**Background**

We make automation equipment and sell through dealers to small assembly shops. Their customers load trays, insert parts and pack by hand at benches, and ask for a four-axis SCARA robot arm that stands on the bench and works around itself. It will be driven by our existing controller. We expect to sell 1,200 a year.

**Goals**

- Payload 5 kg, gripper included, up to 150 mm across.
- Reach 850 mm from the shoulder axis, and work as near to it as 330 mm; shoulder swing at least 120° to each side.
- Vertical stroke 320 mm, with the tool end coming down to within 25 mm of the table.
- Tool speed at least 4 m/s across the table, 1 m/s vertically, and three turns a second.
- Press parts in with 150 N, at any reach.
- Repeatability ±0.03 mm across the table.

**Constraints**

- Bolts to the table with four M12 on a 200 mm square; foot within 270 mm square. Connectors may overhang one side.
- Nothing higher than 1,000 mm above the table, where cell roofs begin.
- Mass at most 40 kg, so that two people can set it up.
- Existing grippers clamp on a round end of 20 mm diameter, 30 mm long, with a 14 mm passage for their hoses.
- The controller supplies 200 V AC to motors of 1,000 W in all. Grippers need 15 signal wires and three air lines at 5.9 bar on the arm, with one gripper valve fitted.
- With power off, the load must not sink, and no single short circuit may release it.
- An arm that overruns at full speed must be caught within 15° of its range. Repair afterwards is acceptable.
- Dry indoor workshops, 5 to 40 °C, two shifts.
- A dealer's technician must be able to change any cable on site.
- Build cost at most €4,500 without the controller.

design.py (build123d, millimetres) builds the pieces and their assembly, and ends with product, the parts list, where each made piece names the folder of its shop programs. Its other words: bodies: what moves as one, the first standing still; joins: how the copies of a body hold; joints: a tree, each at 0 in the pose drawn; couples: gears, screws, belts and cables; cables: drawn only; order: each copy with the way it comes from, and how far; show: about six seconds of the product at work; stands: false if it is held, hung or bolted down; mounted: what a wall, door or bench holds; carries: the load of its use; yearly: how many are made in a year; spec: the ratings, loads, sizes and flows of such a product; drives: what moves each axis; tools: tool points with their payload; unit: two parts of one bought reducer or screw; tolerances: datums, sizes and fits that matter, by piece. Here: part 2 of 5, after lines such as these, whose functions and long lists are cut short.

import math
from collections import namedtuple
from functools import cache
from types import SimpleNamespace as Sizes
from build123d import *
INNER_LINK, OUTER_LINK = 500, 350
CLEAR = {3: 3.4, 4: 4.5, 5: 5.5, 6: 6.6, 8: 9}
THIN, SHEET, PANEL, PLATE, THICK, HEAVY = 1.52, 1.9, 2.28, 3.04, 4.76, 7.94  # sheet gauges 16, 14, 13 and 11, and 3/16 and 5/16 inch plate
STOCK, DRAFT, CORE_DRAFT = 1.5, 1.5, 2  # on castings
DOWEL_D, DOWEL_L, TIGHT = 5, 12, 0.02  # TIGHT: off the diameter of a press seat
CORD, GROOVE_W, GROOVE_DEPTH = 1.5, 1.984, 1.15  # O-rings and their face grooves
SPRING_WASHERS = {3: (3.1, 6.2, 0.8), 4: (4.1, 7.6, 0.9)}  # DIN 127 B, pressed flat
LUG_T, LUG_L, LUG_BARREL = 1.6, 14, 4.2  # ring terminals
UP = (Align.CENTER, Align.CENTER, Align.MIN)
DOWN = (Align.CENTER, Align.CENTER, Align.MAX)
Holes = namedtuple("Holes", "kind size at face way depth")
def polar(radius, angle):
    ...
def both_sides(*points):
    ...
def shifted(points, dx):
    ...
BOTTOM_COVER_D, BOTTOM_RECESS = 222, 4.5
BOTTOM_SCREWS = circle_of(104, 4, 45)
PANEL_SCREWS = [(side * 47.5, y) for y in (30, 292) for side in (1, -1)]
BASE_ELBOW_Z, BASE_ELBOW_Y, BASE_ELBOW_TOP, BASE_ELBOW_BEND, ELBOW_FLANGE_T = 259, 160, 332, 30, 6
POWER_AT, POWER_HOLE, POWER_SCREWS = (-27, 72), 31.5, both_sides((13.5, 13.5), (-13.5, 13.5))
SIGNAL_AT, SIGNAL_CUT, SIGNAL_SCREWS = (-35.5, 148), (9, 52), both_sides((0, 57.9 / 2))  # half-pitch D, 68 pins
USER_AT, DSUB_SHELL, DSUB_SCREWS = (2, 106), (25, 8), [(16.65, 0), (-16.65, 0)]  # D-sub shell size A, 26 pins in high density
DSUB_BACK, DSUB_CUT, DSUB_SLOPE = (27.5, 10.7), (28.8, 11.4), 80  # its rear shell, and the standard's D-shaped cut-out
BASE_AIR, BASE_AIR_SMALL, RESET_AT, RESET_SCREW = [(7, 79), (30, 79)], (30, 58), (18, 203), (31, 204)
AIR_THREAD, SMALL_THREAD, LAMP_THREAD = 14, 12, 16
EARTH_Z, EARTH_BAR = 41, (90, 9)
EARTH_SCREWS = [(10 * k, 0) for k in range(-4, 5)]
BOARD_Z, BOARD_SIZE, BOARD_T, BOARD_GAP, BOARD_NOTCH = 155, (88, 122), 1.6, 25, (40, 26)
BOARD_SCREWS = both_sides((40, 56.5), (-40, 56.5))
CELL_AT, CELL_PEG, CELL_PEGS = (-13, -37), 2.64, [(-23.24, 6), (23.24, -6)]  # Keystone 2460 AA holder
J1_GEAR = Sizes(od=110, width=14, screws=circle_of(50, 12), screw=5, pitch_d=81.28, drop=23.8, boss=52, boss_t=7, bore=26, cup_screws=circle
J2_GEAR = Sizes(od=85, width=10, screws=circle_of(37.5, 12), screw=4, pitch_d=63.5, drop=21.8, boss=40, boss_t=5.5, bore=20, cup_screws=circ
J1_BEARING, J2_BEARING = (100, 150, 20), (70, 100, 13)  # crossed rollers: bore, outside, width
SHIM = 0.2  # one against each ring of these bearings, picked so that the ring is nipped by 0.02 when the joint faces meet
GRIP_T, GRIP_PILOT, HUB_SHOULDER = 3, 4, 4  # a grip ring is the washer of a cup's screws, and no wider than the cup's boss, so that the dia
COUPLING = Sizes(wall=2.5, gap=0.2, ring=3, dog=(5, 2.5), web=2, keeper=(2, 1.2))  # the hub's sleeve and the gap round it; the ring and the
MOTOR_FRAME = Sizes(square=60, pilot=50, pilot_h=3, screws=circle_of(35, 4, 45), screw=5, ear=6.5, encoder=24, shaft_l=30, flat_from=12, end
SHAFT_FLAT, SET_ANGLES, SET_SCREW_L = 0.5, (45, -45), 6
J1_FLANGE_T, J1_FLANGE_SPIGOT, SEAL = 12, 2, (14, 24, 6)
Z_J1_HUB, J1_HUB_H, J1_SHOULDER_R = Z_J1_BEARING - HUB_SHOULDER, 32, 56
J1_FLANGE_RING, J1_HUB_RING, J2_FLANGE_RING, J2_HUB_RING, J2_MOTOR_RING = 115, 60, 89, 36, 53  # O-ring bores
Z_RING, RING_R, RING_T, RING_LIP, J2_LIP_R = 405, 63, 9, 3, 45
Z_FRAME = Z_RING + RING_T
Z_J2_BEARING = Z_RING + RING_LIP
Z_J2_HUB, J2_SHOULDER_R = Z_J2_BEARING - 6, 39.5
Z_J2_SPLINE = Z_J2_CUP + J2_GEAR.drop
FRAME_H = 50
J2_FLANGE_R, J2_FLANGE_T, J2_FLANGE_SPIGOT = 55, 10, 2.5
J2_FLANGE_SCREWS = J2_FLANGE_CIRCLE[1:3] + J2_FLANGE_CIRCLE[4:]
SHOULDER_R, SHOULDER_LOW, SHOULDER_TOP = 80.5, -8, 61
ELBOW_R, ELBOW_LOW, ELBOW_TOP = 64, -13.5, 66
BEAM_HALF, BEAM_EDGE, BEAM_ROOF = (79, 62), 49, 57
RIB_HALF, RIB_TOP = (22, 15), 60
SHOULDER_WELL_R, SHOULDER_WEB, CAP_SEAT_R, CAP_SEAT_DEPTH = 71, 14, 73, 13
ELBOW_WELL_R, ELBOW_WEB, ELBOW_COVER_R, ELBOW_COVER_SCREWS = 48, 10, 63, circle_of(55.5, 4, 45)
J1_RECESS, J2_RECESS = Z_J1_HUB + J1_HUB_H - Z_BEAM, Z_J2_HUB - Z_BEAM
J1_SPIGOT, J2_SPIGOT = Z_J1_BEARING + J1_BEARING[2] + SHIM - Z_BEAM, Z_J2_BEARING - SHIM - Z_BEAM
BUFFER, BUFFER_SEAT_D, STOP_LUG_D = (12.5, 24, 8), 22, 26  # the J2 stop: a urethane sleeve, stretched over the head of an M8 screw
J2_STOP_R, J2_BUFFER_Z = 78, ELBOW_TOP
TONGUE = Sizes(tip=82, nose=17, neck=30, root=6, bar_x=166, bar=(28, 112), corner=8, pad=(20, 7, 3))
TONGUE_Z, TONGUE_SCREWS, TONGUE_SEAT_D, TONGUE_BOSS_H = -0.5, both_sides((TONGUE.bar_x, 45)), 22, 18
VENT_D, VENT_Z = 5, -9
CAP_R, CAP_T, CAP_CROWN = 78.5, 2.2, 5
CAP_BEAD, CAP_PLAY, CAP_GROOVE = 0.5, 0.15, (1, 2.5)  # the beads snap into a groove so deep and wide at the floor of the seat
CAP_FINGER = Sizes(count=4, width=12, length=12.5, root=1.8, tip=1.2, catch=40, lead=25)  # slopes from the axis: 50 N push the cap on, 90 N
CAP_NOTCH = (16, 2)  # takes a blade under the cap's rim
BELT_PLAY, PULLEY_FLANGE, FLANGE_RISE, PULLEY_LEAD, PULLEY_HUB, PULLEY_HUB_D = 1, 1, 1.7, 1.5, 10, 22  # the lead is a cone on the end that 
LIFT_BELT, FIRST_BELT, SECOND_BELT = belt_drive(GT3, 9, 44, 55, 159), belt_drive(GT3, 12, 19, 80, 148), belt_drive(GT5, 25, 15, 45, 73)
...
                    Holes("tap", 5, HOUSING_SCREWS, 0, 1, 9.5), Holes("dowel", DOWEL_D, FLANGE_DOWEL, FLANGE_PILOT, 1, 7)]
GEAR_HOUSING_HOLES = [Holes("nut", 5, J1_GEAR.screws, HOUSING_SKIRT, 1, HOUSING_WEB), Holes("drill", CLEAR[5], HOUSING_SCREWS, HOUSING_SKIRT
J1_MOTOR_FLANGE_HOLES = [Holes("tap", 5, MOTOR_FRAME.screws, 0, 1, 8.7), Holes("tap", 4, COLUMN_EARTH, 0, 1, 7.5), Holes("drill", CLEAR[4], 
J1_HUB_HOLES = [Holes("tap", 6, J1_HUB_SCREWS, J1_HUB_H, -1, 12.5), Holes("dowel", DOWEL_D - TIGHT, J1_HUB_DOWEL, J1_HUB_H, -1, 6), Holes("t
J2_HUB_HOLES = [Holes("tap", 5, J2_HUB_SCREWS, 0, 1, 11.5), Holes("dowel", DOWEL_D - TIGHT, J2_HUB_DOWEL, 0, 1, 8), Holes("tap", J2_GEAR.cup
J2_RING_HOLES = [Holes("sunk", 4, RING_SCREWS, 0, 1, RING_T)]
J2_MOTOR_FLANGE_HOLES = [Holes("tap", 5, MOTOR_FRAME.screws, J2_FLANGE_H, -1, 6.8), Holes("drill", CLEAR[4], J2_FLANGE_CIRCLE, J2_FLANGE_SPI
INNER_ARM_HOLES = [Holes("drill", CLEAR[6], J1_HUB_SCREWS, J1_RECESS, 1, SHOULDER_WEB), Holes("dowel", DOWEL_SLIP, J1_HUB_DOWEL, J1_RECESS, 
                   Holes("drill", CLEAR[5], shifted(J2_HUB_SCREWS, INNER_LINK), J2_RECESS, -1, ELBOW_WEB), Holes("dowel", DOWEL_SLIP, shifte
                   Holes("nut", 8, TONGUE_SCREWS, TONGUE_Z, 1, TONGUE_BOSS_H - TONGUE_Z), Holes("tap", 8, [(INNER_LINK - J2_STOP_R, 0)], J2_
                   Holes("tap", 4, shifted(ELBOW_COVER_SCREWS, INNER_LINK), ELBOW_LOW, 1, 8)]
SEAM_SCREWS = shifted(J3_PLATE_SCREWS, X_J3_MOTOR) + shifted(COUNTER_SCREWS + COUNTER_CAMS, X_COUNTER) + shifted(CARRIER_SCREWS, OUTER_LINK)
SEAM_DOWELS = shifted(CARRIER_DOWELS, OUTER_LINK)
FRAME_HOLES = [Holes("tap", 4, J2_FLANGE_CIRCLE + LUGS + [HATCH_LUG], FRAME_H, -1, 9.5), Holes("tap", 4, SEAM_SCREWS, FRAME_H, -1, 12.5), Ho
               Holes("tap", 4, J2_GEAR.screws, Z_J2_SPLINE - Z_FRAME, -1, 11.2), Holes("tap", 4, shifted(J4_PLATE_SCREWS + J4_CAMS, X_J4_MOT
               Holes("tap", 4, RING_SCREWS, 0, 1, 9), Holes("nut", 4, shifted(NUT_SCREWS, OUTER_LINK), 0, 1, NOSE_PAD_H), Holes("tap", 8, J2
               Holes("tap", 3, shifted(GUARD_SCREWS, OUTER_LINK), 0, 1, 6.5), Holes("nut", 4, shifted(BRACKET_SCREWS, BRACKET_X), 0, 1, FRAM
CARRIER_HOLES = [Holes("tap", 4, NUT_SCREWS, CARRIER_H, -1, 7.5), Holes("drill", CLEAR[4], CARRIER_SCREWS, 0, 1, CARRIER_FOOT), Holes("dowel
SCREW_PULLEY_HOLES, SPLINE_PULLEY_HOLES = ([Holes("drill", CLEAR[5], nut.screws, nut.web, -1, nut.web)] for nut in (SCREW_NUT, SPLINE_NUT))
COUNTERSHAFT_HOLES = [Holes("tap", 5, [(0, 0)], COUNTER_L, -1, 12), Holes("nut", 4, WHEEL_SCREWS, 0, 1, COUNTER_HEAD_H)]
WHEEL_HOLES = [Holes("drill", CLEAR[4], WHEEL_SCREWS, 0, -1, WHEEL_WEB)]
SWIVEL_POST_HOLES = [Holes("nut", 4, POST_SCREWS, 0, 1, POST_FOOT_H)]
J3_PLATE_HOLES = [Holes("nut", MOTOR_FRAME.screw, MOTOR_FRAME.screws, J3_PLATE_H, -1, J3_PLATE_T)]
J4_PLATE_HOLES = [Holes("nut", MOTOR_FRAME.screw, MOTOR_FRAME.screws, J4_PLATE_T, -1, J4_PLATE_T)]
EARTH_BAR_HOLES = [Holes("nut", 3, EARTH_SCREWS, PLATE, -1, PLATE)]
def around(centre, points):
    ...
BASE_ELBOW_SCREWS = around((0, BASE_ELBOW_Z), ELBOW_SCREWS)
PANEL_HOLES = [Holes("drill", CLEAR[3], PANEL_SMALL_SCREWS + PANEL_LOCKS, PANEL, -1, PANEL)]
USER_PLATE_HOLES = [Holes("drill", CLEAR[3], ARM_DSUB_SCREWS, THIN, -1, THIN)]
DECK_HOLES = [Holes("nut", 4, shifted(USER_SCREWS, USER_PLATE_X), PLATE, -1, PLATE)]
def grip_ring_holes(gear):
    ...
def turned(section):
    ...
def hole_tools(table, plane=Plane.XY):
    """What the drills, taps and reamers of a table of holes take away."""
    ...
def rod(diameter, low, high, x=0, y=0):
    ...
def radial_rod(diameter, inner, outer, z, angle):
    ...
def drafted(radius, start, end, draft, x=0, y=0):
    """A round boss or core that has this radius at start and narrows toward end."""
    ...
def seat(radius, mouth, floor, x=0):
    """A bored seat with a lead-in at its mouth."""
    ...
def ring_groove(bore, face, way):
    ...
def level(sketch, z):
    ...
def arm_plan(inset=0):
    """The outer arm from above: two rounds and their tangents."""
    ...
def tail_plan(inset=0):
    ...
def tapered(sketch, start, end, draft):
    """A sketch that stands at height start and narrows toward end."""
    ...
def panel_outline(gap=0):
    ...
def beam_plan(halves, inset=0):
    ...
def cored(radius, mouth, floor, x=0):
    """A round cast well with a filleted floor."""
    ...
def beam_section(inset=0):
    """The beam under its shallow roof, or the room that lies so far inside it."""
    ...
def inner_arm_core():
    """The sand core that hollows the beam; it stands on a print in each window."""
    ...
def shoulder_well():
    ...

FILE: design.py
@cache
def inner_arm_outside():
    """What the die forms."""
    with BuildPart() as beam:
        add(tapered(beam_plan(BEAM_HALF), 0, RIB_TOP, DRAFT))
        extrude(beam_section(), amount=INNER_LINK, dir=(1, 0, 0), mode=Mode.INTERSECT)
        fillet([edge for edge in beam.edges() if edge.length > INNER_LINK / 2 and BEAM_EDGE - 1 < edge.center().Z < BEAM_ROOF - 1], 2)
        for x, half in zip((0, INNER_LINK), RIB_HALF):  # the raised rib, blended into the roof
            with BuildSketch(Plane.YZ.offset(x)):
                with BuildLine():
                    FilletPolyline((half + 4, BEAM_EDGE), (half + 4, BEAM_ROOF - 2.5), (half - 0.5, BEAM_ROOF - 1.2), (half - 2, RIB_TOP), (0, RIB_TOP), radius=1.5)
                    mirror(about=Plane.YZ)
                    Line((-half - 4, BEAM_EDGE), (half + 4, BEAM_EDGE))
                make_face()
        loft(ruled=True)
    with BuildSketch() as stop_lug:  # carries the J2 stop pin
        with Locations((INNER_LINK - J2_STOP_R + 5, 0)):
            SlotCenterToCenter(10, STOP_LUG_D)
    with BuildPart() as casting:
        add(beam.part)
        add([drafted(SHOULDER_R, 0, SHOULDER_TOP + STOCK, DRAFT), drafted(SHOULDER_R, 0, SHOULDER_LOW, DRAFT), drafted(J1_SHOULDER_R + STOCK + 0.5, SHOULDER_LOW, J1_SPIGOT - STOCK, 3),
             drafted(ELBOW_R, 0, ELBOW_TOP, DRAFT, INNER_LINK), drafted(ELBOW_R, 0, ELBOW_LOW - STOCK, DRAFT, INNER_LINK), drafted(J2_SHOULDER_R + STOCK + 0.5, ELBOW_TOP, J2_SPIGOT + STOCK, 3, INNER_LINK)])
        add(tapered(stop_lug.sketch, BEAM_EDGE, J2_BUFFER_Z + STOCK, 5))
        add([drafted(TONGUE_SEAT_D / 2, 0, TONGUE_Z - STOCK, 10, x, y) for x, y in TONGUE_SCREWS])
        add([shoulder_well(), cored(ELBOW_WELL_R, ELBOW_LOW - STOCK, J2_RECESS - ELBOW_WEB - STOCK, INNER_LINK), *hub_recess_cores()], mode=Mode.SUBTRACT)
    return casting.part


def hub_recess_cores():
    return [drafted(J1_BEARING[0] / 2 - STOCK, J1_SPIGOT - STOCK, J1_RECESS - STOCK, 3), drafted(J2_BEARING[0] / 2 - STOCK, J2_SPIGOT + STOCK, J2_RECESS + STOCK, 3, INNER_LINK)]


def make_inner_arm():
    shoulder_floor, elbow_floor = J1_RECESS + SHOULDER_WEB, J2_RECESS - ELBOW_WEB
    with BuildPart() as arm:
        add(inner_arm_outside())
        add(inner_arm_core(), mode=Mode.SUBTRACT)
        # shoulder: top face, the cap's seat, the screws' floor, and the spigot that clamps the bearing
        add([rod(2 * SHOULDER_R, SHOULDER_TOP, SHOULDER_TOP + STOCK), seat(CAP_SEAT_R, SHOULDER_TOP, SHOULDER_TOP - CAP_SEAT_DEPTH), rod(J1_BEARING[0], shoulder_floor, shoulder_floor + STOCK),
             rod(2 * SHOULDER_R, J1_SPIGOT - STOCK, SHOULDER_LOW) - rod(2 * J1_SHOULDER_R, J1_SPIGOT, SHOULDER_LOW), seat(J1_BEARING[0] / 2, J1_SPIGOT, J1_RECESS)], mode=Mode.SUBTRACT)
        add(rod(2 * (CAP_SEAT_R + CAP_GROOVE[0]), SHOULDER_TOP - CAP_SEAT_DEPTH, SHOULDER_TOP - CAP_SEAT_DEPTH + CAP_GROOVE[1]), mode=Mode.SUBTRACT)
        with Locations((0, SHOULDER_R, SHOULDER_TOP)):
            Box(CAP_NOTCH[0], SHOULDER_R / 2, CAP_NOTCH[1], align=DOWN, mode=Mode.SUBTRACT)
        # elbow: the same, upside down
        add([rod(2 * ELBOW_R, ELBOW_LOW - STOCK, ELBOW_LOW, INNER_LINK), rod(J2_BEARING[0], elbow_floor - STOCK, elbow_floor, INNER_LINK),
             rod(2 * ELBOW_R, ELBOW_TOP, J2_SPIGOT + STOCK, INNER_LINK) - rod(2 * J2_SHOULDER_R, ELBOW_TOP, J2_SPIGOT, INNER_LINK), seat(J2_BEARING[0] / 2, J2_SPIGOT, J2_RECESS, INNER_LINK)], mode=Mode.SUBTRACT)
        add([*[rod(TONGUE_SEAT_D, TONGUE_Z - STOCK, TONGUE_Z, x, y) for x, y in TONGUE_SCREWS], rod(2 * BUFFER_SEAT_D, J2_BUFFER_Z, J2_BUFFER_Z + STOCK, INNER_LINK - J2_STOP_R),
             Pos(INNER_LINK, 0, 0) * radial_rod(VENT_D, ELBOW_WELL_R - 3, ELBOW_R + 1, VENT_Z, -90)], mode=Mode.SUBTRACT)
        add(hole_tools(INNER_ARM_HOLES), mode=Mode.SUBTRACT)
    return arm.part


def stop_tongue_flat():
    """The neck widens toward the bar, so that it bends over some length and the bar not at all."""
    neck = [(TONGUE.tip, TONGUE.nose / 2), (TONGUE.tip + TONGUE.pad[0], TONGUE.nose / 2), (TONGUE.bar_x - TONGUE.bar[0] / 2, TONGUE.neck / 2)]
    with BuildSketch() as outline:
        with Locations((TONGUE.bar_x, 0)):
            RectangleRounded(*TONGUE.bar, TONGUE.corner)
        Polygon(*neck[::-1], *[(x, -y) for x, y in neck], align=None)
        fillet([corner for corner in outline.vertices() if abs(abs(corner.Y) - TONGUE.neck / 2) < 0.01], TONGUE.root)
        fillet(outline.vertices().group_by(Axis.X)[0], 1)
    return with_holes(outline.sketch, (CLEAR[8], TONGUE_SCREWS))


def make_stop_tongue():
    return sheet_piece(stop_tongue_flat(), HEAVY)


def make_stop_pad():
    with BuildPart() as pad:
        Box(*TONGUE.pad, align=UP)
    return pad.part


def cap_finger():
    """The finger on the +x side; the slope of its bead lies on the groove's upper edge, and draws the cap down."""
    finger, r, crest, edge = CAP_FINGER, CAP_SEAT_R - CAP_PLAY, CAP_SEAT_R + CAP_BEAD, CAP_GROOVE[1] - CAP_SEAT_DEPTH
    catch, lead = (math.tan(math.radians(angle)) for angle in (finger.catch, finger.lead))
    low = edge - CAP_BEAD / catch
    with BuildPart() as part:
        add(turned([(r - finger.root, 0), (r - finger.tip, -finger.length), (crest - (finger.length + low) * lead, -finger.length), (crest, low), (r, edge + CAP_PLAY / catch), (r, 0)]))
        with BuildSketch(Plane.YZ):
            Trapezoid(finger.width, finger.length, 90 - DRAFT, rotation=180, align=(Align.CENTER, Align.MIN))
        extrude(amount=CAP_R, mode=Mode.INTERSECT)
    return part.part


def make_shoulder_cap():
    with BuildPart() as cap:
        add(turned([(0, CAP_CROWN - CAP_T), (20, CAP_CROWN - CAP_T), (CAP_SEAT_R - 3, 0), (CAP_R, 0), (CAP_R - 0.04, CAP_T - 0.8), (CAP_R - 1, CAP_T), (20, CAP_CROWN), (0, CAP_CROWN)]))
        finger = cap_finger()
        with PolarLocations(0, CAP_FINGER.count):
            add(finger)
    return cap.part


# ================================================================ outer arm
def boss_plan(x, y, radius):
    """A boss in the tray, from its screw out into the wall."""
    with BuildSketch() as plan:
        with Locations((x, y + math.copysign(10, y))):
            SlotCenterToCenter(20, 2 * radius, rotation=90)
    return plan.sketch


def ledge_plan():
    """The two ledges under the J4 motor's plate, from the walls inward."""
    with BuildSketch() as plan:
        with Locations(*both_sides((X_J4_MOTOR, LEDGE_Y + LEDGE_L / 4))):
            RectangleRounded(LEDGE_L, LEDGE_L / 2, BOSS_R + 1.5)
    return plan.sketch


@cache
def frame_pockets():
    """The tray that holds the drives, the pocket in the tail and the gear's well, all open above."""
    top = FRAME_H + STOCK
    with BuildSketch() as plan:
        add(arm_plan(FRAME_WALL))
        Circle(GEAR_BOSS_R, mode=Mode.SUBTRACT)
        add([boss_plan(x, y, BOSS_R) for x, y in SEAM_SCREWS + SEAM_DOWELS], mode=Mode.SUBTRACT)
        blunt = offset(plan.sketch, -4.5, mode=Mode.PRIVATE)
    with BuildSketch() as rear:
        add(tail_plan(FRAME_WALL))
        Circle(GEAR_BOSS_R - 2, mode=Mode.SUBTRACT)
        blunt_rear = offset(rear.sketch, -4.5, mode=Mode.PRIVATE)
    with BuildSketch() as pad:
        with Locations((NOSE_PAD_X, 0)):
            Rectangle(OUTER_LINK, 2 * HEEL_R, align=(Align.MIN, Align.CENTER))
    with BuildPart() as tray:
        add(tapered(Face(blunt.face().outer_wire().offset_2d(4.5)), top, FRAME_FLOOR, CORE_DRAFT))
        fillet(tray.edges().group_by(Axis.Z)[0], 2)
        add(tapered(pad.sketch, 0, NOSE_PAD_H, 5), mode=Mode.SUBTRACT)
        add([drafted(STOP_BOSS_R, 0, STOP_BOSS_H, 3, x, y) for x, y in J2_STOPS], mode=Mode.SUBTRACT)
        add([tapered(face, 0, Z_J4_PLATE - Z_FRAME + STOCK, CORE_DRAFT) for face in ledge_plan().faces()], mode=Mode.SUBTRACT)
    spline = Z_J2_SPLINE - Z_FRAME + STOCK
    return [tray.part, tapered(Face(blunt_rear.face().outer_wire().offset_2d(4.5)), top, TAIL_FLOOR, CORE_DRAFT), drafted(J2_GEAR.od / 2 - STOCK, top, spline, CORE_DRAFT),
            drafted(CUP_ROOM_R - 1, spline, BEARING_RELIEF - STOCK, CORE_DRAFT), drafted(NUT_D / 2 - STOCK, NOSE_PAD_H, -STOCK, CORE_DRAFT, OUTER_LINK)]


BEARING_DEPTH = Z_J2_BEARING + J2_BEARING[2] + SHIM - Z_FRAME
BEARING_RELIEF = BEARING_DEPTH + HUB_SHOULDER + 2


def bearing_core():
    return drafted(J2_LIP_R - STOCK, -STOCK, BEARING_RELIEF - STOCK, CORE_DRAFT)


def lug_plan(x, y, radius=LUG_R, reach=6):
    """A lug at the seam, from its screw back into the wall."""
    with BuildSketch() as plan:
        with Locations((x, y - math.copysign(reach / 2, y))):
            SlotCenterToCenter(reach, 2 * radius, rotation=90)
    return plan.sketch


@cache
def frame_outside():
    top = FRAME_H + STOCK
    with BuildPart() as body:
        add(tapered(arm_plan(), top, -STOCK, DRAFT))
        add(tapered(tail_plan(), top, TAIL_LOW, DRAFT))
        add([tapered(lug_plan(x, y), top, FRAME_H - LUG_BOSS_H, 6) for x, y in LUGS + [HATCH_LUG]])
    return body.part


@cache
def frame_casting():
    with BuildPart() as casting:
        add(frame_outside())
        add([*frame_pockets(), bearing_core()], mode=Mode.SUBTRACT)
    return casting.part


def make_outer_arm_frame():
    spline, ledges = Z_J2_SPLINE - Z_FRAME, Z_J4_PLATE - Z_FRAME
    with BuildPart() as frame:
        add(frame_casting())
        split(bisect_by=Plane.XY, keep=Keep.TOP)
        split(bisect_by=Plane.XY.offset(FRAME_H), keep=Keep.BOTTOM)
        add([seat(J2_GEAR.od / 2, FRAME_H, spline), rod(2 * CUP_ROOM_R, 0, spline), seat(J2_BEARING[1] / 2, 0, BEARING_DEPTH), rod(2 * J2_LIP_R, 0, BEARING_RELIEF),
             seat(NUT_D / 2, 0, NOSE_PAD_H + 1, OUTER_LINK)], mode=Mode.SUBTRACT)
        with BuildSketch(Plane.XY.offset(ledges)):  # the seats of the J4 motor's plate
            with Locations(*both_sides((X_J4_MOTOR, LEDGE_SEAT_Y))):
                SlotCenterToCenter(LEDGE_L, LEDGE_SEAT_W)
        extrude(amount=STOCK, mode=Mode.SUBTRACT)
        add(hole_tools(FRAME_HOLES), mode=Mode.SUBTRACT)
    return frame.part


@cache
def cover_hood(inset):
    """The cover's skin without its tail, or the room that lies so far inside it."""
    end = OUTER_LINK + HEEL_R
    fall = CROWN_R - inset - math.sqrt((CROWN_R - inset) ** 2 - (end - CROWN_X) ** 2)
    with BuildPart() as hood:
        add(tapered(arm_plan(inset), 0, COVER_H + 1, COVER_DRAFT))
        with BuildSketch(Plane.XZ):
            with BuildLine():
                Polyline((end, COVER_H - inset - fall), (end, 0), (-TAIL_L, 0), (-TAIL_L, COVER_H - inset), (CROWN_X, COVER_H - inset))
                TangentArc((CROWN_X, COVER_H - inset), (end, COVER_H - inset - fall), tangent=(1, 0))
            make_face()
        extrude(amount=TAIL_L, both=True, mode=Mode.INTERSECT)
        fillet([edge for edge in hood.edges() if edge.bounding_box().min.Z > COVER_H / 2 and not (edge.geom_type == GeomType.LINE and edge.length < OUTER_LINK / 3)], COVER_EDGE - inset)
    return hood.part


def cover_body(inset):
    with BuildPart() as tail:
        narrower = inset + (TAIL_H - inset) * math.tan(math.radians(COVER_DRAFT))
        loft([tail_plan(inset), Pos(TAIL_LEAN * (1 - inset / TAIL_H) + inset - narrower, 0, TAIL_H - inset) * tail_plan(narrower)], ruled=True)
        fillet([edge for edge in tail.edges().group_by(Axis.Z)[-1] if edge.center().X < 0], TAIL_EDGE - inset)
    return cover_hood(inset) + tail.part


def user_window():
    with BuildSketch() as window:
        Polygon(*shifted(USER_WINDOW, USER_PLATE_X), align=None)
        fillet(window.vertices(), 3)
    return window.sketch


def cover_window():
    with BuildSketch() as window:
        Polygon(*shifted(COVER_WINDOW[::-1] + [(x, -y) for x, y in COVER_WINDOW], USER_PLATE_X), align=None)
        fillet(window.vertices(), 1.5)
    return window.sketch


def cover_lug(x, y):
    """Its screw's head lies sunk in a round pocket."""
    return tapered(lug_plan(x, y), 0, LUG_H, DRAFT) - drafted(LUG_R - COVER_WALL + 0.1, LUG_H, LUG_FLOOR, DRAFT, x, y)


def lug_room(x, y):
    """The screw's hole, and the core that hollows the lug from inside the cover."""
    return [rod(CLEAR[4], 0, LUG_FLOOR, x, y), tapered(lug_plan(x, y, LUG_R - LUG_WALL, 2 * LUG_R), 0, LUG_H - LUG_WALL, DRAFT) - drafted(LUG_R - 0.5, LUG_H, 0, DRAFT, x, y)]


def hatch_slot(more=0):
    """The slot from the swivel out through the cover's far side, widened by so much at each edge."""
    top = HATCH.width / 2 + more
    low = top + (COVER_H + 1) * math.tan(math.radians(HATCH.draft))
    with BuildPart() as slot:
        with BuildSketch(Plane(origin=(0, 0, 0), x_dir=(*polar(1, HATCH.heading + 90), 0), z_dir=(*polar(1, HATCH.heading), 0))):
            Polygon((-low, 0), (low, 0), (top, COVER_H + 1), (-top, COVER_H + 1), align=None)
        extrude(amount=HEEL_R + 2 * LUG_R)
    return slot.part


def swivel_hole():
    return rod(2 * (SWIVEL_R + COVER_GAP), TAIL_H, COVER_H + 1)


@cache
def cover_outside():
    r = TUBE_D / 2 - TUBE_WALL - 0.05
    boss = turned([(0, COVER_H / 2), (TUBE_D / 2 + 1, COVER_H / 2), (TUBE_D / 2, TUBE_SEAT), (r, TUBE_SEAT), (r - 0.12, TUBE_SEAT + TUBE_SPIGOT, 0.4), (0, TUBE_SEAT + TUBE_SPIGOT)])
    with BuildPart() as body:
        add([cover_lug(x, y) for x, y in LUGS])
        add(cover_body(0))
        with Locations((OUTER_LINK, 0, 0)):
            add(boss)
        fillet([edge for edge in body.edges(Select.NEW) if edge.geom_type == GeomType.BSPLINE], 3)
    return body.part


@cache
def cover_room():
    """The room under the cover, with its openings."""
    r, top = TUBE_D / 2 - COVER_WALL, TUBE_SEAT + TUBE_SPIGOT
    chimney = turned([(0, COVER_H / 2), (r + 1, COVER_H / 2), (r, TUBE_SEAT - 5), (r - 1.3, TUBE_SEAT - 1), (r - 1.5, top), (0, top)])
    with BuildPart() as room:
        add(cover_body(COVER_WALL))
        with Locations((OUTER_LINK, 0, 0)):
            add(chimney)
        fillet([edge for edge in room.edges(Select.NEW) if edge.geom_type == GeomType.BSPLINE], 4.5)
        add([swivel_hole(), hatch_slot(), rod(LAMP_THREAD + 0.3, TAIL_H, COVER_H, *LAMP_AT), *[rod(CLEAR[4], TAIL_H, COVER_H, x, y) for x, y in shifted(USER_SCREWS, USER_PLATE_X)]])
        extrude(level(cover_window(), TAIL_H), amount=COVER_H - TAIL_H, dir=(0, 0, 1))
    return [room.part] + [core for x, y in LUGS for core in lug_room(x, y)]


def make_cover():
    with BuildPart() as cover:
        add(cover_outside())
        add(cover_room(), mode=Mode.SUBTRACT)
    return cover.part


@cache
def hatch_outside():
    """The skin that fills the cover's slot, and a lip behind each of the slot's edges."""
    with BuildPart() as lips:
        add(cover_hood(COVER_WALL + HATCH.gap))
        add(hatch_slot(HATCH.lap), mode=Mode.INTERSECT)
        add(hatch_clearing(), mode=Mode.SUBTRACT)
    with BuildPart() as body:
        add(cover_hood(0))
        add(hatch_slot(-HATCH.gap), mode=Mode.INTERSECT)
        add([lips.part, cover_lug(*HATCH_LUG)])
        add(swivel_hole(), mode=Mode.SUBTRACT)
    return body.part


def hatch_clearing():
    """The lips end short of the support's deck and the user plate."""
    with BuildPart() as clearing:
        Box(2 * HEEL_R, 2 * (USER_HEEL_R + 1), COVER_H, align=UP)
    return clearing.part


@cache
def hatch_room():
    return [cover_hood(COVER_WALL + HATCH.gap + HATCH.lip), cover_hood(COVER_WALL) & (hatch_slot(-HATCH.lap) + hatch_clearing()), *lug_room(*HATCH_LUG)]


def make_cover_hatch():
    with BuildPart() as hatch:
        add(hatch_outside())
        for room in hatch_room():
            add(room, mode=Mode.SUBTRACT)
    return hatch.part


def make_shaft_tube():
    with BuildPart() as tube:
        with BuildSketch():
            Circle(TUBE_D / 2)
            Circle(TUBE_D / 2 - TUBE_WALL, mode=Mode.SUBTRACT)
        extrude(amount=TUBE_L)
        add(radial_rod(TUBE_HOLE[0], TUBE_D / 4, TUBE_D, TUBE_L - TUBE_HOLE[1], 90), mode=Mode.SUBTRACT)
    return tube.part


def make_tube_cap():
    plug = TUBE_D / 2 - TUBE_WALL + TUBE_PLUG_SQUEEZE
    with BuildPart() as cap:
        with BuildSketch(Plane.XZ):
            with BuildLine():
                Polyline((TUBE_CAP_R - 5, TUBE_CAP_H), (20.5, TUBE_CAP_H), (19.5, TUBE_CAP_H - 1.5), (SHAFT_BORE / 2, TUBE_CAP_H - 1.5), (SHAFT_BORE / 2, TUBE_CAP_H - 3.5), (plug - 2.5, TUBE_CAP_H - 3.5), (plug - 2.2, -TUBE_PLUG_L),
                         (plug - 1, -TUBE_PLUG_L), (plug, 2 - TUBE_PLUG_L), (plug, 0), (TUBE_CAP_R, 0), (TUBE_CAP_R, TUBE_CAP_H - 5))
                RadiusArc((TUBE_CAP_R, TUBE_CAP_H - 5), (TUBE_CAP_R - 5, TUBE_CAP_H), -5)
            make_face()
        revolve(axis=Axis.Z)
    return cap.part


def guard_room():
    return turned([(0, -GUARD_H), (21, -GUARD_H), (21, 2 - GUARD_H), (23.8, 2 - GUARD_H), (28.4, 14.4 - GUARD_H), (GUARD_R - 2.6, 18.3 - GUARD_H), (GUARD_R - 2, 0), (0, 0)])


def make_shaft_guard():
    with BuildPart() as guard:
        add(turned([(0, -GUARD_H), (25, -GUARD_H), (30, 13 - GUARD_H), (GUARD_R - 0.65, 17 - GUARD_H), (GUARD_R, 0), (0, 0)]))
        with BuildSketch():
            for x, y in GUARD_SCREWS:
                SlotCenterPoint((x * 0.9, y * 0.9), (x, y), 10)
            with Locations(*GUARD_SCREWS):
                Circle(CLEAR[3] / 2, mode=Mode.SUBTRACT)
        extrude(amount=-GUARD_EAR)
        add(guard_room(), mode=Mode.SUBTRACT)
    return guard.part


def bent_section(points, thickness, radius):
    """The section of a bent sheet; points run along the middle of the metal."""
    with BuildSketch() as section:
        with BuildLine() as middle:
            FilletPolyline(*points, radius=radius + thickness / 2)
        trace(middle.line, thickness)
    return section.sketch


def make_rear_band():
    low, middle = TAIL_LOW + BAND_BEND, BAND_R + SHEET / 2
    with BuildPart() as band:
        with BuildSketch(Plane.XY.offset(low)):
            with Locations((BAND_X + BAND_R, 0)):
                SlotCenterToCenter(2 * BAND_R, 2 * (BAND_R + SHEET))
                SlotCenterToCenter(2 * BAND_R, 2 * BAND_R, mode=Mode.SUBTRACT)
            with Locations((BAND_END, 0)):
                Rectangle(4 * BAND_R, 4 * BAND_R, align=(Align.MIN, Align.CENTER), mode=Mode.SUBTRACT)
        extrude(amount=BAND_TOP - low)
        for side in (1, -1):  # tabs under the frame's tail
            tab = bent_section([(side * BAND_TAB_Y, TAIL_LOW - SHEET / 2), (side * middle, TAIL_LOW - SHEET / 2), (side * middle, low + SHEET)], SHEET, BAND_BEND)
            extrude(Plane.YZ.offset(BAND_TAB[0]) * tab, amount=BAND_TAB[1] - BAND_TAB[0], dir=(1, 0, 0))
        add([rod(CLEAR[4], 0, low, x, y) for x, y in BAND_SCREWS], mode=Mode.SUBTRACT)
    return band.part


# ================================================================ turned pieces of the joints
def turned_and_drilled(section, table, *more):
    with BuildPart() as part:
        add(turned(section))
        add([*hole_tools(table), *more], mode=Mode.SUBTRACT)
    return part.part


def make_top_flange():
    return turned_and_drilled(TOP_FLANGE, TOP_FLANGE_HOLES)

def make_j1_gear_housing():
    return turned_and_drilled(GEAR_HOUSING, GEAR_HOUSING_HOLES)


def make_j1_motor_flange():
    return turned_and_drilled(J1_MOTOR_FLANGE, J1_MOTOR_FLANGE_HOLES, ring_groove(J1_FLANGE_RING, J1_FLANGE_T, -1))


def make_j1_hub():
    return turned_and_drilled(J1_HUB, J1_HUB_HOLES, ring_groove(J1_HUB_RING, J1_HUB_H, -1))


def make_j1_grip_ring():
    return turned_and_drilled(grip_ring_section(J1_GEAR), grip_ring_holes(J1_GEAR))


def make_j2_bearing_ring():
    return turned_and_drilled(J2_RING, J2_RING_HOLES)


def make_j2_motor_flange():
    return turned_and_drilled(J2_MOTOR_FLANGE, J2_MOTOR_FLANGE_HOLES, ring_groove(J2_FLANGE_RING, J2_FLANGE_SPIGOT, 1), ring_groove(J2_MOTOR_RING, J2_FLANGE_H, -1))


def make_j2_hub():
    return turned_and_drilled(J2_HUB, J2_HUB_HOLES, ring_groove(J2_HUB_RING, 0, 1))


def make_j2_grip_ring():
    return turned_and_drilled(grip_ring_section(J2_GEAR), grip_ring_holes(J2_GEAR))


def make_swivel_post():
    groove = rod(2 * POST_FOOT_R, POST_GROOVE, POST_GROOVE + SNAP_RING[1]) - rod(SNAP_RING[0], POST_GROOVE, POST_GROOVE + SNAP_RING[1])
    return turned_and_drilled(SWIVEL_POST, SWIVEL_POST_HOLES, groove)


def make_swivel_collar():
    return turned_and_drilled(SWIVEL_COLLAR, [], radial_rod(4, POST_BORE / 2, SWIVEL_R, SWIVEL_SET_Z, 0))


def make_swivel_housing():
    return turned_and_drilled(SWIVEL_HOUSING, [], radial_rod(4, POST_BORE / 2, SWIVEL_R + 1, SWIVEL_STACK / 2, 0), radial_rod(KEEPER_SEAT[0], SWIVEL_R - KEEPER_SEAT[1], SWIVEL_R + 1, SWIVEL_STACK / 2, 0),
                              rod(ELBOW_THREAD, SWIVEL_H - ELBOW_THREAD_L - 2, SWIVEL_H))


# ================================================================ lift and rotation drives
def toothed_plan(form, teeth):
    """A pulley's rim, with a groove on its -x side: arcs for the root, the flanks, the rounded tips and the lands."""
    r, (root, waist, (mouth, _)) = teeth * form.pitch / (2 * math.pi), form.tooth
    half = [root, waist, (mouth, form.tip), (mouth + 0.3 * form.tip, 0.3 * form.tip), (mouth + form.tip, 0)]
    pitch = [(-u, depth) for u, depth in half[::-1]] + [(0, form.depth)] + half + [(form.pitch / 2, 0)]
    points = [polar(r - form.land - depth, 180 + math.degrees((k * form.pitch + u) / r)) for k in range(teeth) for u, depth in pitch]
    points.append(points[0])
    return Face(Wire([Edge.make_three_point_arc(*points[k:k + 3]) for k in range(0, len(points) - 1, 2)]))


def hobbed(section, form, teeth, table=()):
    """A turned blank with its teeth cut."""
    with BuildPart() as pulley:
        add(turned_and_drilled(section, table) if table else turned(section))
        extrude(toothed_plan(form, teeth), amount=2 * SECOND_BELT.face, both=True, mode=Mode.INTERSECT)
    return pulley.part


def keyway(low, high):
    return Solid.make_box(KEYWAY_R, KEY_W, high - low, Plane((0, -KEY_W / 2, low)))


def make_screw_nut_pulley():
    return hobbed(SCREW_PULLEY, LIFT_BELT.form, LIFT_BELT.large, SCREW_PULLEY_HOLES)


def make_spline_nut_pulley():
    return hobbed(SPLINE_PULLEY, SECOND_BELT.form, SECOND_BELT.large, SPLINE_PULLEY_HOLES)


def make_countershaft_wheel():
    """Its flange carries the first belt from below; the motor's pulley has the upper flange."""
    with BuildPart() as wheel:
        add(hobbed(WHEEL, FIRST_BELT.form, FIRST_BELT.large, WHEEL_HOLES))
        with Locations((0, 0, WHEEL_LOW - PULLEY_FLANGE)):
            add(make_sleeve(2 * WHEEL_RIM_R, 2 * (WHEEL_R + FLANGE_RISE), PULLEY_FLANGE))
    return wheel.part


def slot_centres(screws, slot):
    return shifted(screws, (slot[1] - slot[0]) / 2)


def notch_ends(cam):
    """The notch for a cam screw, from its round end outward; the cam, at half its throw, bears on the rear flank."""
    x, y = cam[0] + (CAM.notch - CAM.head) / 2, cam[1] - math.copysign(CAM.throw, cam[1])
    return (x, y), (x, y + math.copysign(2 * CAM.notch, y))


def setting_cuts(screws, slot, cams=()):
    """The slots and notches by which a unit sets its belt."""
    with BuildSketch() as cuts:
        with Locations(*slot_centres(screws, slot)):
            SlotCenterToCenter(sum(slot), CLEAR[4])
        for end, mouth in map(notch_ends, cams):
            SlotCenterPoint(Vector(end) / 2 + Vector(mouth) / 2, end, CAM.notch)
    return cuts.sketch


def j4_plate_plan():
    with BuildSketch() as plan:
        RectangleRounded(*J4_PLATE, J4_CORNER)
    return plan.sketch


def make_j4_motor_plate():
    with BuildPart() as plate:
        with BuildSketch():
            add(j4_plate_plan())
            add(setting_cuts(J4_PLATE_SCREWS, J4_SLOT, J4_CAMS), mode=Mode.SUBTRACT)
        extrude(amount=J4_PLATE_T)
        add([seat(MOTOR_FRAME.pilot / 2, J4_PLATE_T, 0), *hole_tools(J4_PLATE_HOLES)], mode=Mode.SUBTRACT)
    return plate.part


def key_shape(height):
    with BuildPart() as key:
        with BuildSketch(Plane.YZ.offset(COUNTER_BEARING[0] / 2 - KEY_DEPTH)):
            with Locations((0, KEY_Z)):
                SlotOverall(KEY_L, KEY_W, rotation=90)
        extrude(amount=height)
    return key.part


def make_countershaft():
    return turned_and_drilled(COUNTERSHAFT, COUNTERSHAFT_HOLES, key_shape(KEY_W))


def counter_flange_plan():
    rear_left, rear_right, front_left, front_right = COUNTER_FLANGE
    with BuildSketch() as plan:
        Polygon(rear_left, rear_right, front_right, front_left, align=None)
        fillet(plan.vertices(), COUNTER_CORNER)
    return plan.sketch


def make_countershaft_housing():
    with BuildPart() as housing:
        with BuildSketch():
            add(counter_flange_plan())
            add(setting_cuts(COUNTER_SCREWS, COUNTER_SLOT, COUNTER_CAMS), mode=Mode.SUBTRACT)
        extrude(amount=COUNTER_FLANGE_T)
        add(rod(COUNTER_BODY_D, 0, COUNTER_HIGH))
        add([seat(COUNTER_BEARING[1] / 2, COUNTER_HIGH, COUNTER_LIP), rod(CIRCLIP.groove, CIRCLIP_Z, CIRCLIP_Z + CIRCLIP.slot),
             rod(COUNTER_BORE, 0, COUNTER_HIGH)], mode=Mode.SUBTRACT)
    return housing.part


def rounded_hull(circles):
    """The outline that wraps circles (x, y, r), given anticlockwise."""
    pairs = list(zip(circles, circles[1:] + circles[:1]))
    normals = [math.degrees(math.atan2(b[1] - a[1], b[0] - a[0]) - math.acos((a[2] - b[2]) / math.dist(a[:2], b[:2]))) for a, b in pairs]
    on = lambda circle, angle: around(circle, [polar(circle[2], angle)])[0]
    with BuildSketch() as hull:
        with BuildLine():
            for k, (a, b) in enumerate(pairs):
                before = normals[k - 1]
                ThreePointArc(on(a, before), on(a, before + (normals[k] - before) % 360 / 2), on(a, normals[k]))
                Line(on(a, normals[k]), on(b, normals[k]))
        make_face()
    return hull.sketch


def carrier_foot_plan():
    with BuildSketch() as plan:
        add(Pos(-OUTER_LINK, 0) * arm_plan(CARRIER_INSET))
        split(bisect_by=Plane.YZ.offset(CARRIER_REAR), keep=Keep.TOP)
        fillet(plan.vertices().group_by(Axis.X)[0], CARRIER_CORNER)
    return plan.sketch


def carrier_plan():
    return rounded_hull([(0, 0, CARRIER_R), *[(x, y, CARRIER_CORNER) for x, y in both_sides((CARRIER_REAR + CARRIER_CORNER, CARRIER_HALF - CARRIER_CORNER))]])


def make_nut_carrier():
    with BuildPart() as carrier:
        extrude(carrier_foot_plan(), amount=CARRIER_FOOT, dir=(0, 0, 1))
        extrude(carrier_plan(), amount=CARRIER_H, dir=(0, 0, 1))
        with BuildSketch():  # the tunnel for pulley and belt
            SlotCenterPoint((CARRIER_REAR, 0), (0, 0), CARRIER_TUNNEL)
        extrude(amount=CARRIER_H - CARRIER_ROOF, mode=Mode.SUBTRACT)
        add([seat(NUT_D / 2, CARRIER_H, 0), *hole_tools(CARRIER_HOLES)], mode=Mode.SUBTRACT)
    return carrier.part


def make_j3_motor_plate():
    length, width = J3_PLATE
    with BuildPart() as plate:
        Box(length, width, J3_PLATE_H, align=UP)
        with BuildSketch():
            Rectangle(length, 2 * J3_FOOT_HALF)
            add(setting_cuts(J3_PLATE_SCREWS, J3_SLOT), mode=Mode.SUBTRACT)
        extrude(amount=J3_LEG)
        with BuildSketch():  # the channel for pulley and belt, and room for the countershaft's housing
            Rectangle(length, width - 2 * J3_LEG)
            with Locations((J3_FOOT_END, 0)):
                Rectangle(length, 2 * J3_FOOT_HALF, align=(Align.MIN, Align.CENTER))
        extrude(amount=J3_PLATE_H - J3_PLATE_T, mode=Mode.SUBTRACT)
        add([seat(MOTOR_FRAME.pilot / 2, J3_PLATE_H, 0), *hole_tools(J3_PLATE_HOLES)], mode=Mode.SUBTRACT)
    return plate.part


def collar_cuts(collar):
    """The slit, and the clamp screw's seat, clearance and thread."""
    x, z, r = collar.screw_x, collar.h / 2, collar.d / 2
    across = lambda d, start, end: Solid.make_cylinder(d / 2, start - end, Plane((x, start, z), z_dir=(0, -1, 0)))
    mouth = Solid.make_box(r, r, collar.seat_d, Plane((x, collar.seat, z - collar.seat_d / 2)))
    return [mouth, Solid.make_box(r, COLLAR_SLIT, collar.h, Plane((1, -COLLAR_SLIT / 2, 0))), across(collar.seat_d, r, collar.seat), across(CLEAR[collar.screw], r, 0), across(collar.screw, 0, -r)]


def make_stop_collar():
    """The small hole marks the J4 origin."""
    mark = radial_rod(COLLAR_MARK_D, SHAFT_D / 4, STOP_COLLAR.d / 2 + 1, STOP_COLLAR.h / 2, COLLAR_MARK_ANGLE)
    return turned_and_drilled(collar_section(STOP_COLLAR), [], *collar_cuts(STOP_COLLAR), mark)


def make_top_collar():
    return turned_and_drilled(collar_section(TOP_COLLAR), [], *collar_cuts(TOP_COLLAR))


def make_stop_washer():
    with BuildPart() as washer:
        add(make_sleeve(SHAFT_D + 0.1, STOP_COLLAR.d, BUMPER_T))
        fillet(washer.edges().group_by(Axis.Z)[-1].sort_by(SortBy.RADIUS)[-1], BUMPER_T - 2)
    return washer.part


# ================================================================ sheet metal; each flat is what the laser cuts
def with_holes(outline, *patterns):
    """An outline less patterns of round holes, each (diameter, points)."""
    with BuildSketch() as flat:
        add(outline)
        for diameter, points in patterns:
            with Locations(*points):
                Circle(diameter / 2, mode=Mode.SUBTRACT)
    return flat.sketch


def sheet_piece(flat, thickness, table=()):
    with BuildPart() as piece:
        extrude(flat, amount=thickness, dir=(0, 0, 1))
        if table:
            add(hole_tools(table), mode=Mode.SUBTRACT)
    return piece.part


def bottom_cover_flat():
    return with_holes(Circle(BOTTOM_COVER_D / 2), (CLEAR[4], BOTTOM_SCREWS))


def make_bottom_cover():
    return sheet_piece(bottom_cover_flat(), THIN)


def elbow_cover_flat():
    return with_holes(Circle(ELBOW_COVER_R), (CLEAR[4], ELBOW_COVER_SCREWS))


def make_elbow_cover():
    return sheet_piece(elbow_cover_flat(), THIN)


def connector_plate_flat():
    with BuildSketch() as outline:
        add(panel_outline())
        with Locations(SIGNAL_AT):
            RectangleRounded(*SIGNAL_CUT, 1, mode=Mode.SUBTRACT)
        add(Pos(*USER_AT) * d_shell(*DSUB_CUT), mode=Mode.SUBTRACT)
    return with_holes(outline.sketch, (CLEAR[4], PANEL_SCREWS + BASE_ELBOW_SCREWS), (POST_BORE, [(0, BASE_ELBOW_Z)]), (POWER_HOLE, [POWER_AT]), (AIR_THREAD + 0.3, BASE_AIR), (SMALL_THREAD + 0.3, [BASE_AIR_SMALL, RESET_AT]),
                      (CLEAR[3], around((0, BOARD_Z), BOARD_SCREWS) + around((0, EARTH_Z), EARTH_SCREWS)))


def make_connector_plate():
    return sheet_piece(connector_plate_flat(), PANEL, PANEL_HOLES)


def earth_bar_flat():
    return RectangleRounded(*EARTH_BAR, 1.5)


def make_earth_bar():
    return sheet_piece(earth_bar_flat(), PLATE, EARTH_BAR_HOLES)


def user_plate_flat():
    with BuildSketch() as outline:
        RectangleRounded(*USER_PLATE, USER_CORNER)
        Rectangle(USER_PLATE_X, 2 * DECK_NECK, align=(Align.MAX, Align.CENTER))  # under the cover
        with Locations((-USER_PLATE_X, 0)):
            Circle(USER_HEEL_R)
        add(Pos(*ARM_DSUB_AT) * Rot(0, 0, 90) * d_shell(*DSUB_CUT), mode=Mode.SUBTRACT)
    return with_holes(outline.sketch, (CLEAR[4], USER_SCREWS + shifted(POST_SCREWS, -USER_PLATE_X)), (SUPPORT_BORE, [(-USER_PLATE_X, 0)]), (AIR_THREAD + 0.3, [ARM_AIR, ARM_AIR_WHITE]),
                      (SMALL_THREAD + 0.3, [ARM_AIR_SMALL, RELEASE_AT]))


def make_user_plate():
    return sheet_piece(user_plate_flat(), THIN, USER_PLATE_HOLES)


def support_deck_flat():
    """Carries the swivel and, further forward, the user plate."""
    with BuildSketch() as deck:
        RectangleRounded(SUPPORT_L, 2 * SUPPORT_HALF, 3)
        Rectangle(DECK_X[1], 2 * DECK_NECK, align=(Align.MIN, Align.CENTER))
        with Locations((sum(DECK_X) / 2, 0)):
            RectangleRounded(DECK_X[1] - DECK_X[0], 2 * DECK_HALF, 3)
        add(user_window(), mode=Mode.SUBTRACT)
    return with_holes(deck.sketch, (SUPPORT_BORE, [(0, 0)]), (CLEAR[4], POST_SCREWS))


def make_support_deck():
    return sheet_piece(support_deck_flat(), PLATE, DECK_HOLES)


LEG_HOLES = [Holes("drill", CLEAR[4], [(x, y) for x, y in J2_FLANGE_SCREWS if y > 0], 0, 1, PLATE)]


def make_support_leg():
    """A Z section: its foot lies on the J2 motor flange, its head under the deck."""
    y, low, high = SUPPORT_HALF - PLATE / 2, PLATE / 2, SUPPORT_H - PLATE / 2
    with BuildPart() as leg:
        extrude(Plane.YZ * bent_section([(SUPPORT_HEAD, high), (y, high), (y, low), (SUPPORT_FOOT, low)], PLATE, SUPPORT_BEND), amount=SUPPORT_L / 2, both=True)
        add(hole_tools(LEG_HOLES) + [rod(CLEAR[4], high - PLATE, SUPPORT_H, x, y) for x, y in POST_SCREWS if y > 0], mode=Mode.SUBTRACT)
        add(rod(SUPPORT_BORE, high - PLATE, SUPPORT_H), mode=Mode.SUBTRACT)
    return leg.part


VALVE_PLANE = Plane((0, BRACKET_Y - THICK, VALVE_Z), x_dir=(1, 0, 0), z_dir=(0, -1, 0))
BRACKET_HOLES = [Holes("nut", 3, VALVE_SCREWS, 0, -1, THICK)]


def make_valve_bracket():
    y = BRACKET_Y - THICK / 2
    with BuildPart() as bracket:
        extrude(Plane.YZ * bent_section([(BRACKET_FOOT, -THICK / 2), (y, -THICK / 2), (y, BRACKET_H)], THICK, BRACKET_BEND), amount=BRACKET_W / 2, both=True)
        add([rod(CLEAR[4], -THICK, 0, x, y) for x, y in BRACKET_SCREWS] + hole_tools(BRACKET_HOLES, VALVE_PLANE), mode=Mode.SUBTRACT)
    return bracket.part


BOARD_HOLE = 3.2


def relay_board_outline():
    """The notch clears the user socket's cable."""
    with BuildSketch() as outline:
        Rectangle(*BOARD_SIZE)
        with Locations((0, BOARD_SIZE[1] / 2)):
            Rectangle(BOARD_NOTCH[0], 2 * BOARD_NOTCH[1], mode=Mode.SUBTRACT)
        fillet(outline.vertices(), 2)
    return outline.sketch


def make_relay_board():
    return sheet_piece(with_holes(relay_board_outline(), (BOARD_HOLE, BOARD_SCREWS), (CELL_PEG, [(CELL_AT[0] + x, CELL_AT[1] + y) for x, y in CELL_PEGS])), BOARD_T)


# ================================================================ bought: fasteners and small parts
CAP_HEADS = {3: (5.5, 2.5), 4: (7, 3), 5: (8.5, 4), 6: (10, 5), 8: (13, 6)}  # ISO 4762: head, key
PAN_HEADS = {3: (5.6, 2.4), 4: (8, 3.1)}  # ISO 7045: head, height
NUTS = {3: (5.5, 2.4), 4: (7, 3.2)}  # ISO 4032: across flats, height
LOCK_H, LOCK_STUD, LOCK_THREAD = 4.8, 7, 4.2


def hex_prism(across_flats, low, high):
    with BuildPart() as prism:
        with BuildSketch(Plane.XY.offset(low)):
            RegularPolygon(across_flats / 2, 6, major_radius=False)
        extrude(amount=high - low)
    return prism.part


@cache
def make_cap_screw(d, length):
    head, key = CAP_HEADS[d]
    with BuildPart() as screw:
        add(turned([(0, -length), (d / 2, -length, 0.1 * d), (d / 2, 0), (head / 2, 0), (head / 2, d, 0.1 * d), (0, d)]))
        add(hex_prism(key, 0.45 * d, d), mode=Mode.SUBTRACT)
    return screw.part


@cache
def make_button_screw(length):
    """ISO 7380, M4."""
    with BuildPart() as screw:
        with BuildSketch(Plane.XZ):
            with BuildLine():
                Polyline((1.9, 2.2), (0, 2.2), (0, -length), (1.6, -length), (2, 0.4 - length), (2, 0), (3.8, 0), (3.8, 0.35))
                RadiusArc((3.8, 0.35), (1.9, 2.2), -4)
            make_face()
        revolve(axis=Axis.Z)
        add(hex_prism(2.5, 0.9, 2.2), mode=Mode.SUBTRACT)
    return screw.part


@cache
def make_pan_screw(d, length):
    head, height = PAN_HEADS[d]
    with BuildPart() as screw:
        add(turned([(0, -length), (d / 2, -length, 0.1 * d), (d / 2, 0), (head / 2, 0), (head / 2, height), (0, height)]))
        fillet(screw.edges().group_by(Axis.Z)[-1], height / 2)
        with BuildSketch(Plane.XY.offset(height)):
            Rectangle(d, d / 4)
            Rectangle(d / 4, d)
        extrude(amount=-0.6 * height, mode=Mode.SUBTRACT)
    return screw.part


def make_set_screw():
    with BuildPart() as screw:
        add(turned([(0, -SET_SCREW_L), (2, -SET_SCREW_L, 0.48), (2, 0), (0, 0)]))
        add(hex_prism(2, -2, 0), mode=Mode.SUBTRACT)
    return screw.part


def make_sleeve(bore, outside, length):
    return turned([(bore / 2, 0), (outside / 2, 0), (outside / 2, length), (bore / 2, length)])


def make_dowel():
    return turned([(0, 0), (DOWEL_D / 2, 0, 0.5), (DOWEL_D / 2, DOWEL_L, 0.5), (0, DOWEL_L)])


def make_o_ring(bore):
    with BuildPart() as ring:
        Torus((bore + CORD) / 2, CORD / 2)
    return ring.part


def make_oil_seal():
    bore, outside, width = (size / 2 for size in SEAL)
    outside += 0.1  # its rubber case is oversize
    return turned([(outside, 0, 0.4), (outside, 2 * width), (outside - 1.3, 2 * width), (outside - 1.3, 1.5), (bore + 1.8, 1.5), (bore + 1.8, 5), (bore + 0.6, 5), (bore, 4.2), (bore + 0.6, 0)])


def make_snap_ring():
    with BuildPart() as ring:
        add(make_sleeve(SNAP_RING[0], SNAP_RING[0] + 4.6, SNAP_RING[1]))
        Box(SNAP_RING[0], 3, 2 * SNAP_RING[1], align=(Align.MIN, Align.CENTER, Align.MIN), mode=Mode.SUBTRACT)
    return ring.part


def make_circlip():
    outer = CIRCLIP.groove / 2
    reach, across = outer - CIRCLIP.lug + CIRCLIP.hole, CIRCLIP.gap / 2 + CIRCLIP.hole
    turn = math.degrees(math.asin(across / reach))
    with BuildPart() as ring:
        with BuildSketch() as flat:
            Circle(outer + CIRCLIP.back)
            with Locations((0, -0.2 * CIRCLIP.back)):
                Circle(outer - 0.8 * CIRCLIP.back, mode=Mode.SUBTRACT)
            with Locations(Rot(0, 0, turn) * Pos(-CIRCLIP.gap / 4, -outer)):
                Rectangle(2 * CIRCLIP.hole + CIRCLIP.gap / 2, 2 * CIRCLIP.lug)
            mirror(about=Plane.YZ)
            Circle(outer, mode=Mode.INTERSECT)
            Rectangle(CIRCLIP.gap, 2 * outer, align=(Align.CENTER, Align.MAX), mode=Mode.SUBTRACT)
            fillet(flat.vertices(), 0.2 * CIRCLIP.back)
            with Locations(polar(reach, turn - 90), polar(reach, -turn - 90)):
                Circle(CIRCLIP.hole / 2, mode=Mode.SUBTRACT)
        extrude(amount=CIRCLIP.t)
    return ring.part


def make_shaft_circlip():
    clip, inner = SHAFT_CLIP, SHAFT_CLIP.groove / 2
    across = clip.gap / 2 + clip.hole
    down = math.sqrt((inner + clip.lug - clip.hole) ** 2 - across ** 2)
    with BuildPart() as ring:
        with BuildSketch() as flat:
            with Locations((0, 0.2 * clip.back)):
                Circle(inner + 0.8 * clip.back)
            with Locations((-across, -0.6 * inner), (across, -0.6 * inner)):
                Rectangle(2 * clip.hole, inner + clip.lug, align=(Align.CENTER, Align.MAX))
            Circle(inner + clip.lug, mode=Mode.INTERSECT)
            Circle(inner, mode=Mode.SUBTRACT)
            Rectangle(clip.gap, inner + 2 * clip.lug, align=(Align.CENTER, Align.MAX), mode=Mode.SUBTRACT)
            fillet(flat.vertices(), 0.15 * clip.back)
            with Locations((-across, -down), (across, -down)):
                Circle(clip.hole / 2, mode=Mode.SUBTRACT)
        extrude(amount=clip.t)
    return ring.part


def make_spring_washer(d):
    bore, outside, thickness = SPRING_WASHERS[d]
    with BuildPart() as washer:
        add(make_sleeve(bore, outside, thickness))
        with Locations(Location((outside / 2, 0, thickness / 2), (30, 0, 0))):  # the slanting split
            Box(outside - 1, 0.3, 4 * thickness, mode=Mode.SUBTRACT)
    return washer.part


def make_hex_nut(d):
    """ISO 4032."""
    across, height = NUTS[d]
    with BuildPart() as nut:
        add(hex_prism(across, 0, height))
        add(turned([(d / 2, 0), (across / 2, 0), (across, height / 2), (across / 2, height), (d / 2, height)]), mode=Mode.INTERSECT)
    return nut.part


def make_cam_screw():
    """Its head stands off its shank toward -y."""
    with BuildPart() as screw:
        add(turned([(0, -CAM.length), (CAM.screw / 2, -CAM.length, 0.4), (CAM.screw / 2, 0), (0, 0)]))
        with Locations((0, -CAM.throw, 0)):
            add(turned([(0, 0), (CAM.head / 2, 0), (CAM.head / 2, CAM.screw, 0.4), (0, CAM.screw)]))
            add(hex_prism(CAP_HEADS[CAM.screw][1], 0.45 * CAM.screw, CAM.screw), mode=Mode.SUBTRACT)
    return screw.part


def make_screw_lock():
    """Holds a D-sub socket to its plate, and takes the plug's screw."""
    with BuildPart() as post:
        add([hex_prism(4.75, 0, LOCK_H), rod(3, -LOCK_STUD, 0)])
        add(rod(3, LOCK_H - LOCK_THREAD, LOCK_H), mode=Mode.SUBTRACT)
    return post.part


def make_ring_terminal(screw):
    """Its palm lies on z = 0, and the wire leaves along +x."""
    r = LUG_BARREL / 2
    with BuildPart() as lug:
        with BuildSketch():
            Circle(4)
            Rectangle(LUG_L / 2 + 1, LUG_BARREL - 1, align=(Align.MIN, Align.CENTER))
            Circle(screw / 2 + 0.15, mode=Mode.SUBTRACT)
        extrude(amount=LUG_T)
        add(radial_rod(2 * r, LUG_L / 2, LUG_L, r, 0))
        add(radial_rod(2.6, LUG_L / 2 + 1, LUG_L, r, 0), mode=Mode.SUBTRACT)
    return lug.part

def make_standoff():
    with BuildPart() as standoff:
        add(hex_prism(5.5, 0, BOARD_GAP))
        add(rod(3, 0, BOARD_GAP), mode=Mode.SUBTRACT)
    return standoff.part


def make_panel_nut(thread):
    with BuildPart() as nut:
        add(hex_prism(thread + 3 - (thread < AIR_THREAD), 0, 3))
        add(rod(thread, 0, 3), mode=Mode.SUBTRACT)
    return nut.part


def make_key():
    return key_shape(KEY_W)


# ================================================================ bought: bearings, gears, motors, belts
def make_outer_ring(bore, outside, width):
    """Crossed roller or ball bearing; the V is its track."""
    p, h, c = (bore + outside) / 4, min(width / 4, (outside - bore) / 9), width / 2
    return turned([(p + h / 3, 0), (outside / 2, 0, 0.05 * width), (outside / 2, width, 0.05 * width), (p + h / 3, width), (p + h / 3, c + h * 2 / 3), (p + h, c), (p + h / 3, c - h * 2 / 3)])


def make_inner_ring(bore, outside, width):
    """The row of rollers or balls is drawn as one ridge on this ring."""
    p, h, c = (bore + outside) / 4, min(width / 4, (outside - bore) / 9), width / 2
    return turned([(bore / 2, 0, 0.05 * width), (p - h / 3, 0), (p - h / 3, c - h), (p - 0.04, c - h), (p + h - 0.04, c), (p - 0.04, c + h), (p - h / 3, c + h), (p - h / 3, width), (bore / 2, width, 0.05 * width)])


def make_circular_spline(gear):
    """On its seat at z = 0; the fine teeth are drawn as smooth faces."""
    r = 0.501 * gear.pitch_d
    return turned_and_drilled([(r, 0), (gear.od / 2, 0, 0.8), (gear.od / 2, gear.width, 0.8), (r, gear.width)], [Holes("drill", CLEAR[gear.screw], gear.screws, 0, 1, gear.width)])


def make_flexspline(gear):
    r, t, low, b = 0.4965 * gear.pitch_d, 0.012 * gear.pitch_d, -gear.drop, gear.boss / 2
    cup = [(gear.bore / 2, low), (b, low), (b, low + t / 2), (r - 4 * t, low + t / 2), (r - t / 2, low + 4 * t), (r - t / 2, -t), (r, 0), (r, gear.width), (r - 1.5 * t, gear.width),
           (r - 1.5 * t, low + 4.5 * t), (r - 4.5 * t, low + 1.5 * t), (b, low + 1.5 * t), (b, low + gear.boss_t), (gear.bore / 2, low + gear.boss_t)]
    return turned_and_drilled(cup, [Holes("drill", CLEAR[gear.cup_screw], gear.cup_screws, low, 1, gear.boss_t)])


def set_screw_holes(outer, z):
    return [radial_rod(4, 1, outer + 1, z, angle) for angle in SET_ANGLES]


def coupling_sizes(gear):
    """The radius of the hub's sleeve, and the heights of the ring's two faces."""
    top = gear.width - 0.3
    return gear.shaft / 2 + COUPLING.wall, top - COUPLING.ring, top


def coupling_dogs(gear, angle, low, high, play=0):
    """Two dogs across the coupling's ring, or the notches that they slide in."""
    with BuildPart() as dogs:
        with BuildSketch(Plane.XY.offset(low)):
            Circle(gear.hub / 2 + COUPLING.gap * (play > 0))
            Rectangle(2 * gear.hub, COUPLING.dog[0] + play, rotation=angle, mode=Mode.INTERSECT)
            Rectangle(2 * (coupling_sizes(gear)[0] + COUPLING.web - COUPLING.gap * (play > 0)), gear.hub, rotation=angle, mode=Mode.SUBTRACT)
        extrude(amount=high - low)
    return dogs.part


def make_wave_generator(gear):
    """The plug with its bearing; it floats on the coupling's hub, and its dogs lie along y."""
    r, ball, track, (sleeve, low, top), gap = 0.477 * gear.pitch_d, 0.07 * gear.pitch_d, 0.41 * gear.pitch_d, coupling_sizes(gear), COUPLING.gap
    lip, lip_h = sleeve + COUPLING.keeper[0] + gap, COUPLING.keeper[1]
    with BuildPart() as plug:
        add(turned([(lip, 0), (r, 0, 0.5), (r, top), (track + 0.4 * ball, top), (track + 0.4 * ball, gear.width / 2), (track - 0.4 * ball, gear.width / 2), (track - 0.4 * ball, top),
                    (gear.hub / 2 + gap, top), (gear.hub / 2 + gap, low), (sleeve + gap, low), (sleeve + gap, lip_h), (lip, lip_h)]))
        add(coupling_dogs(gear, 90, low, low + COUPLING.dog[1]))
        with Locations((0, 0, gear.width / 2)):
            with PolarLocations(track, 23):
                Sphere(ball / 2)
    return plug.part
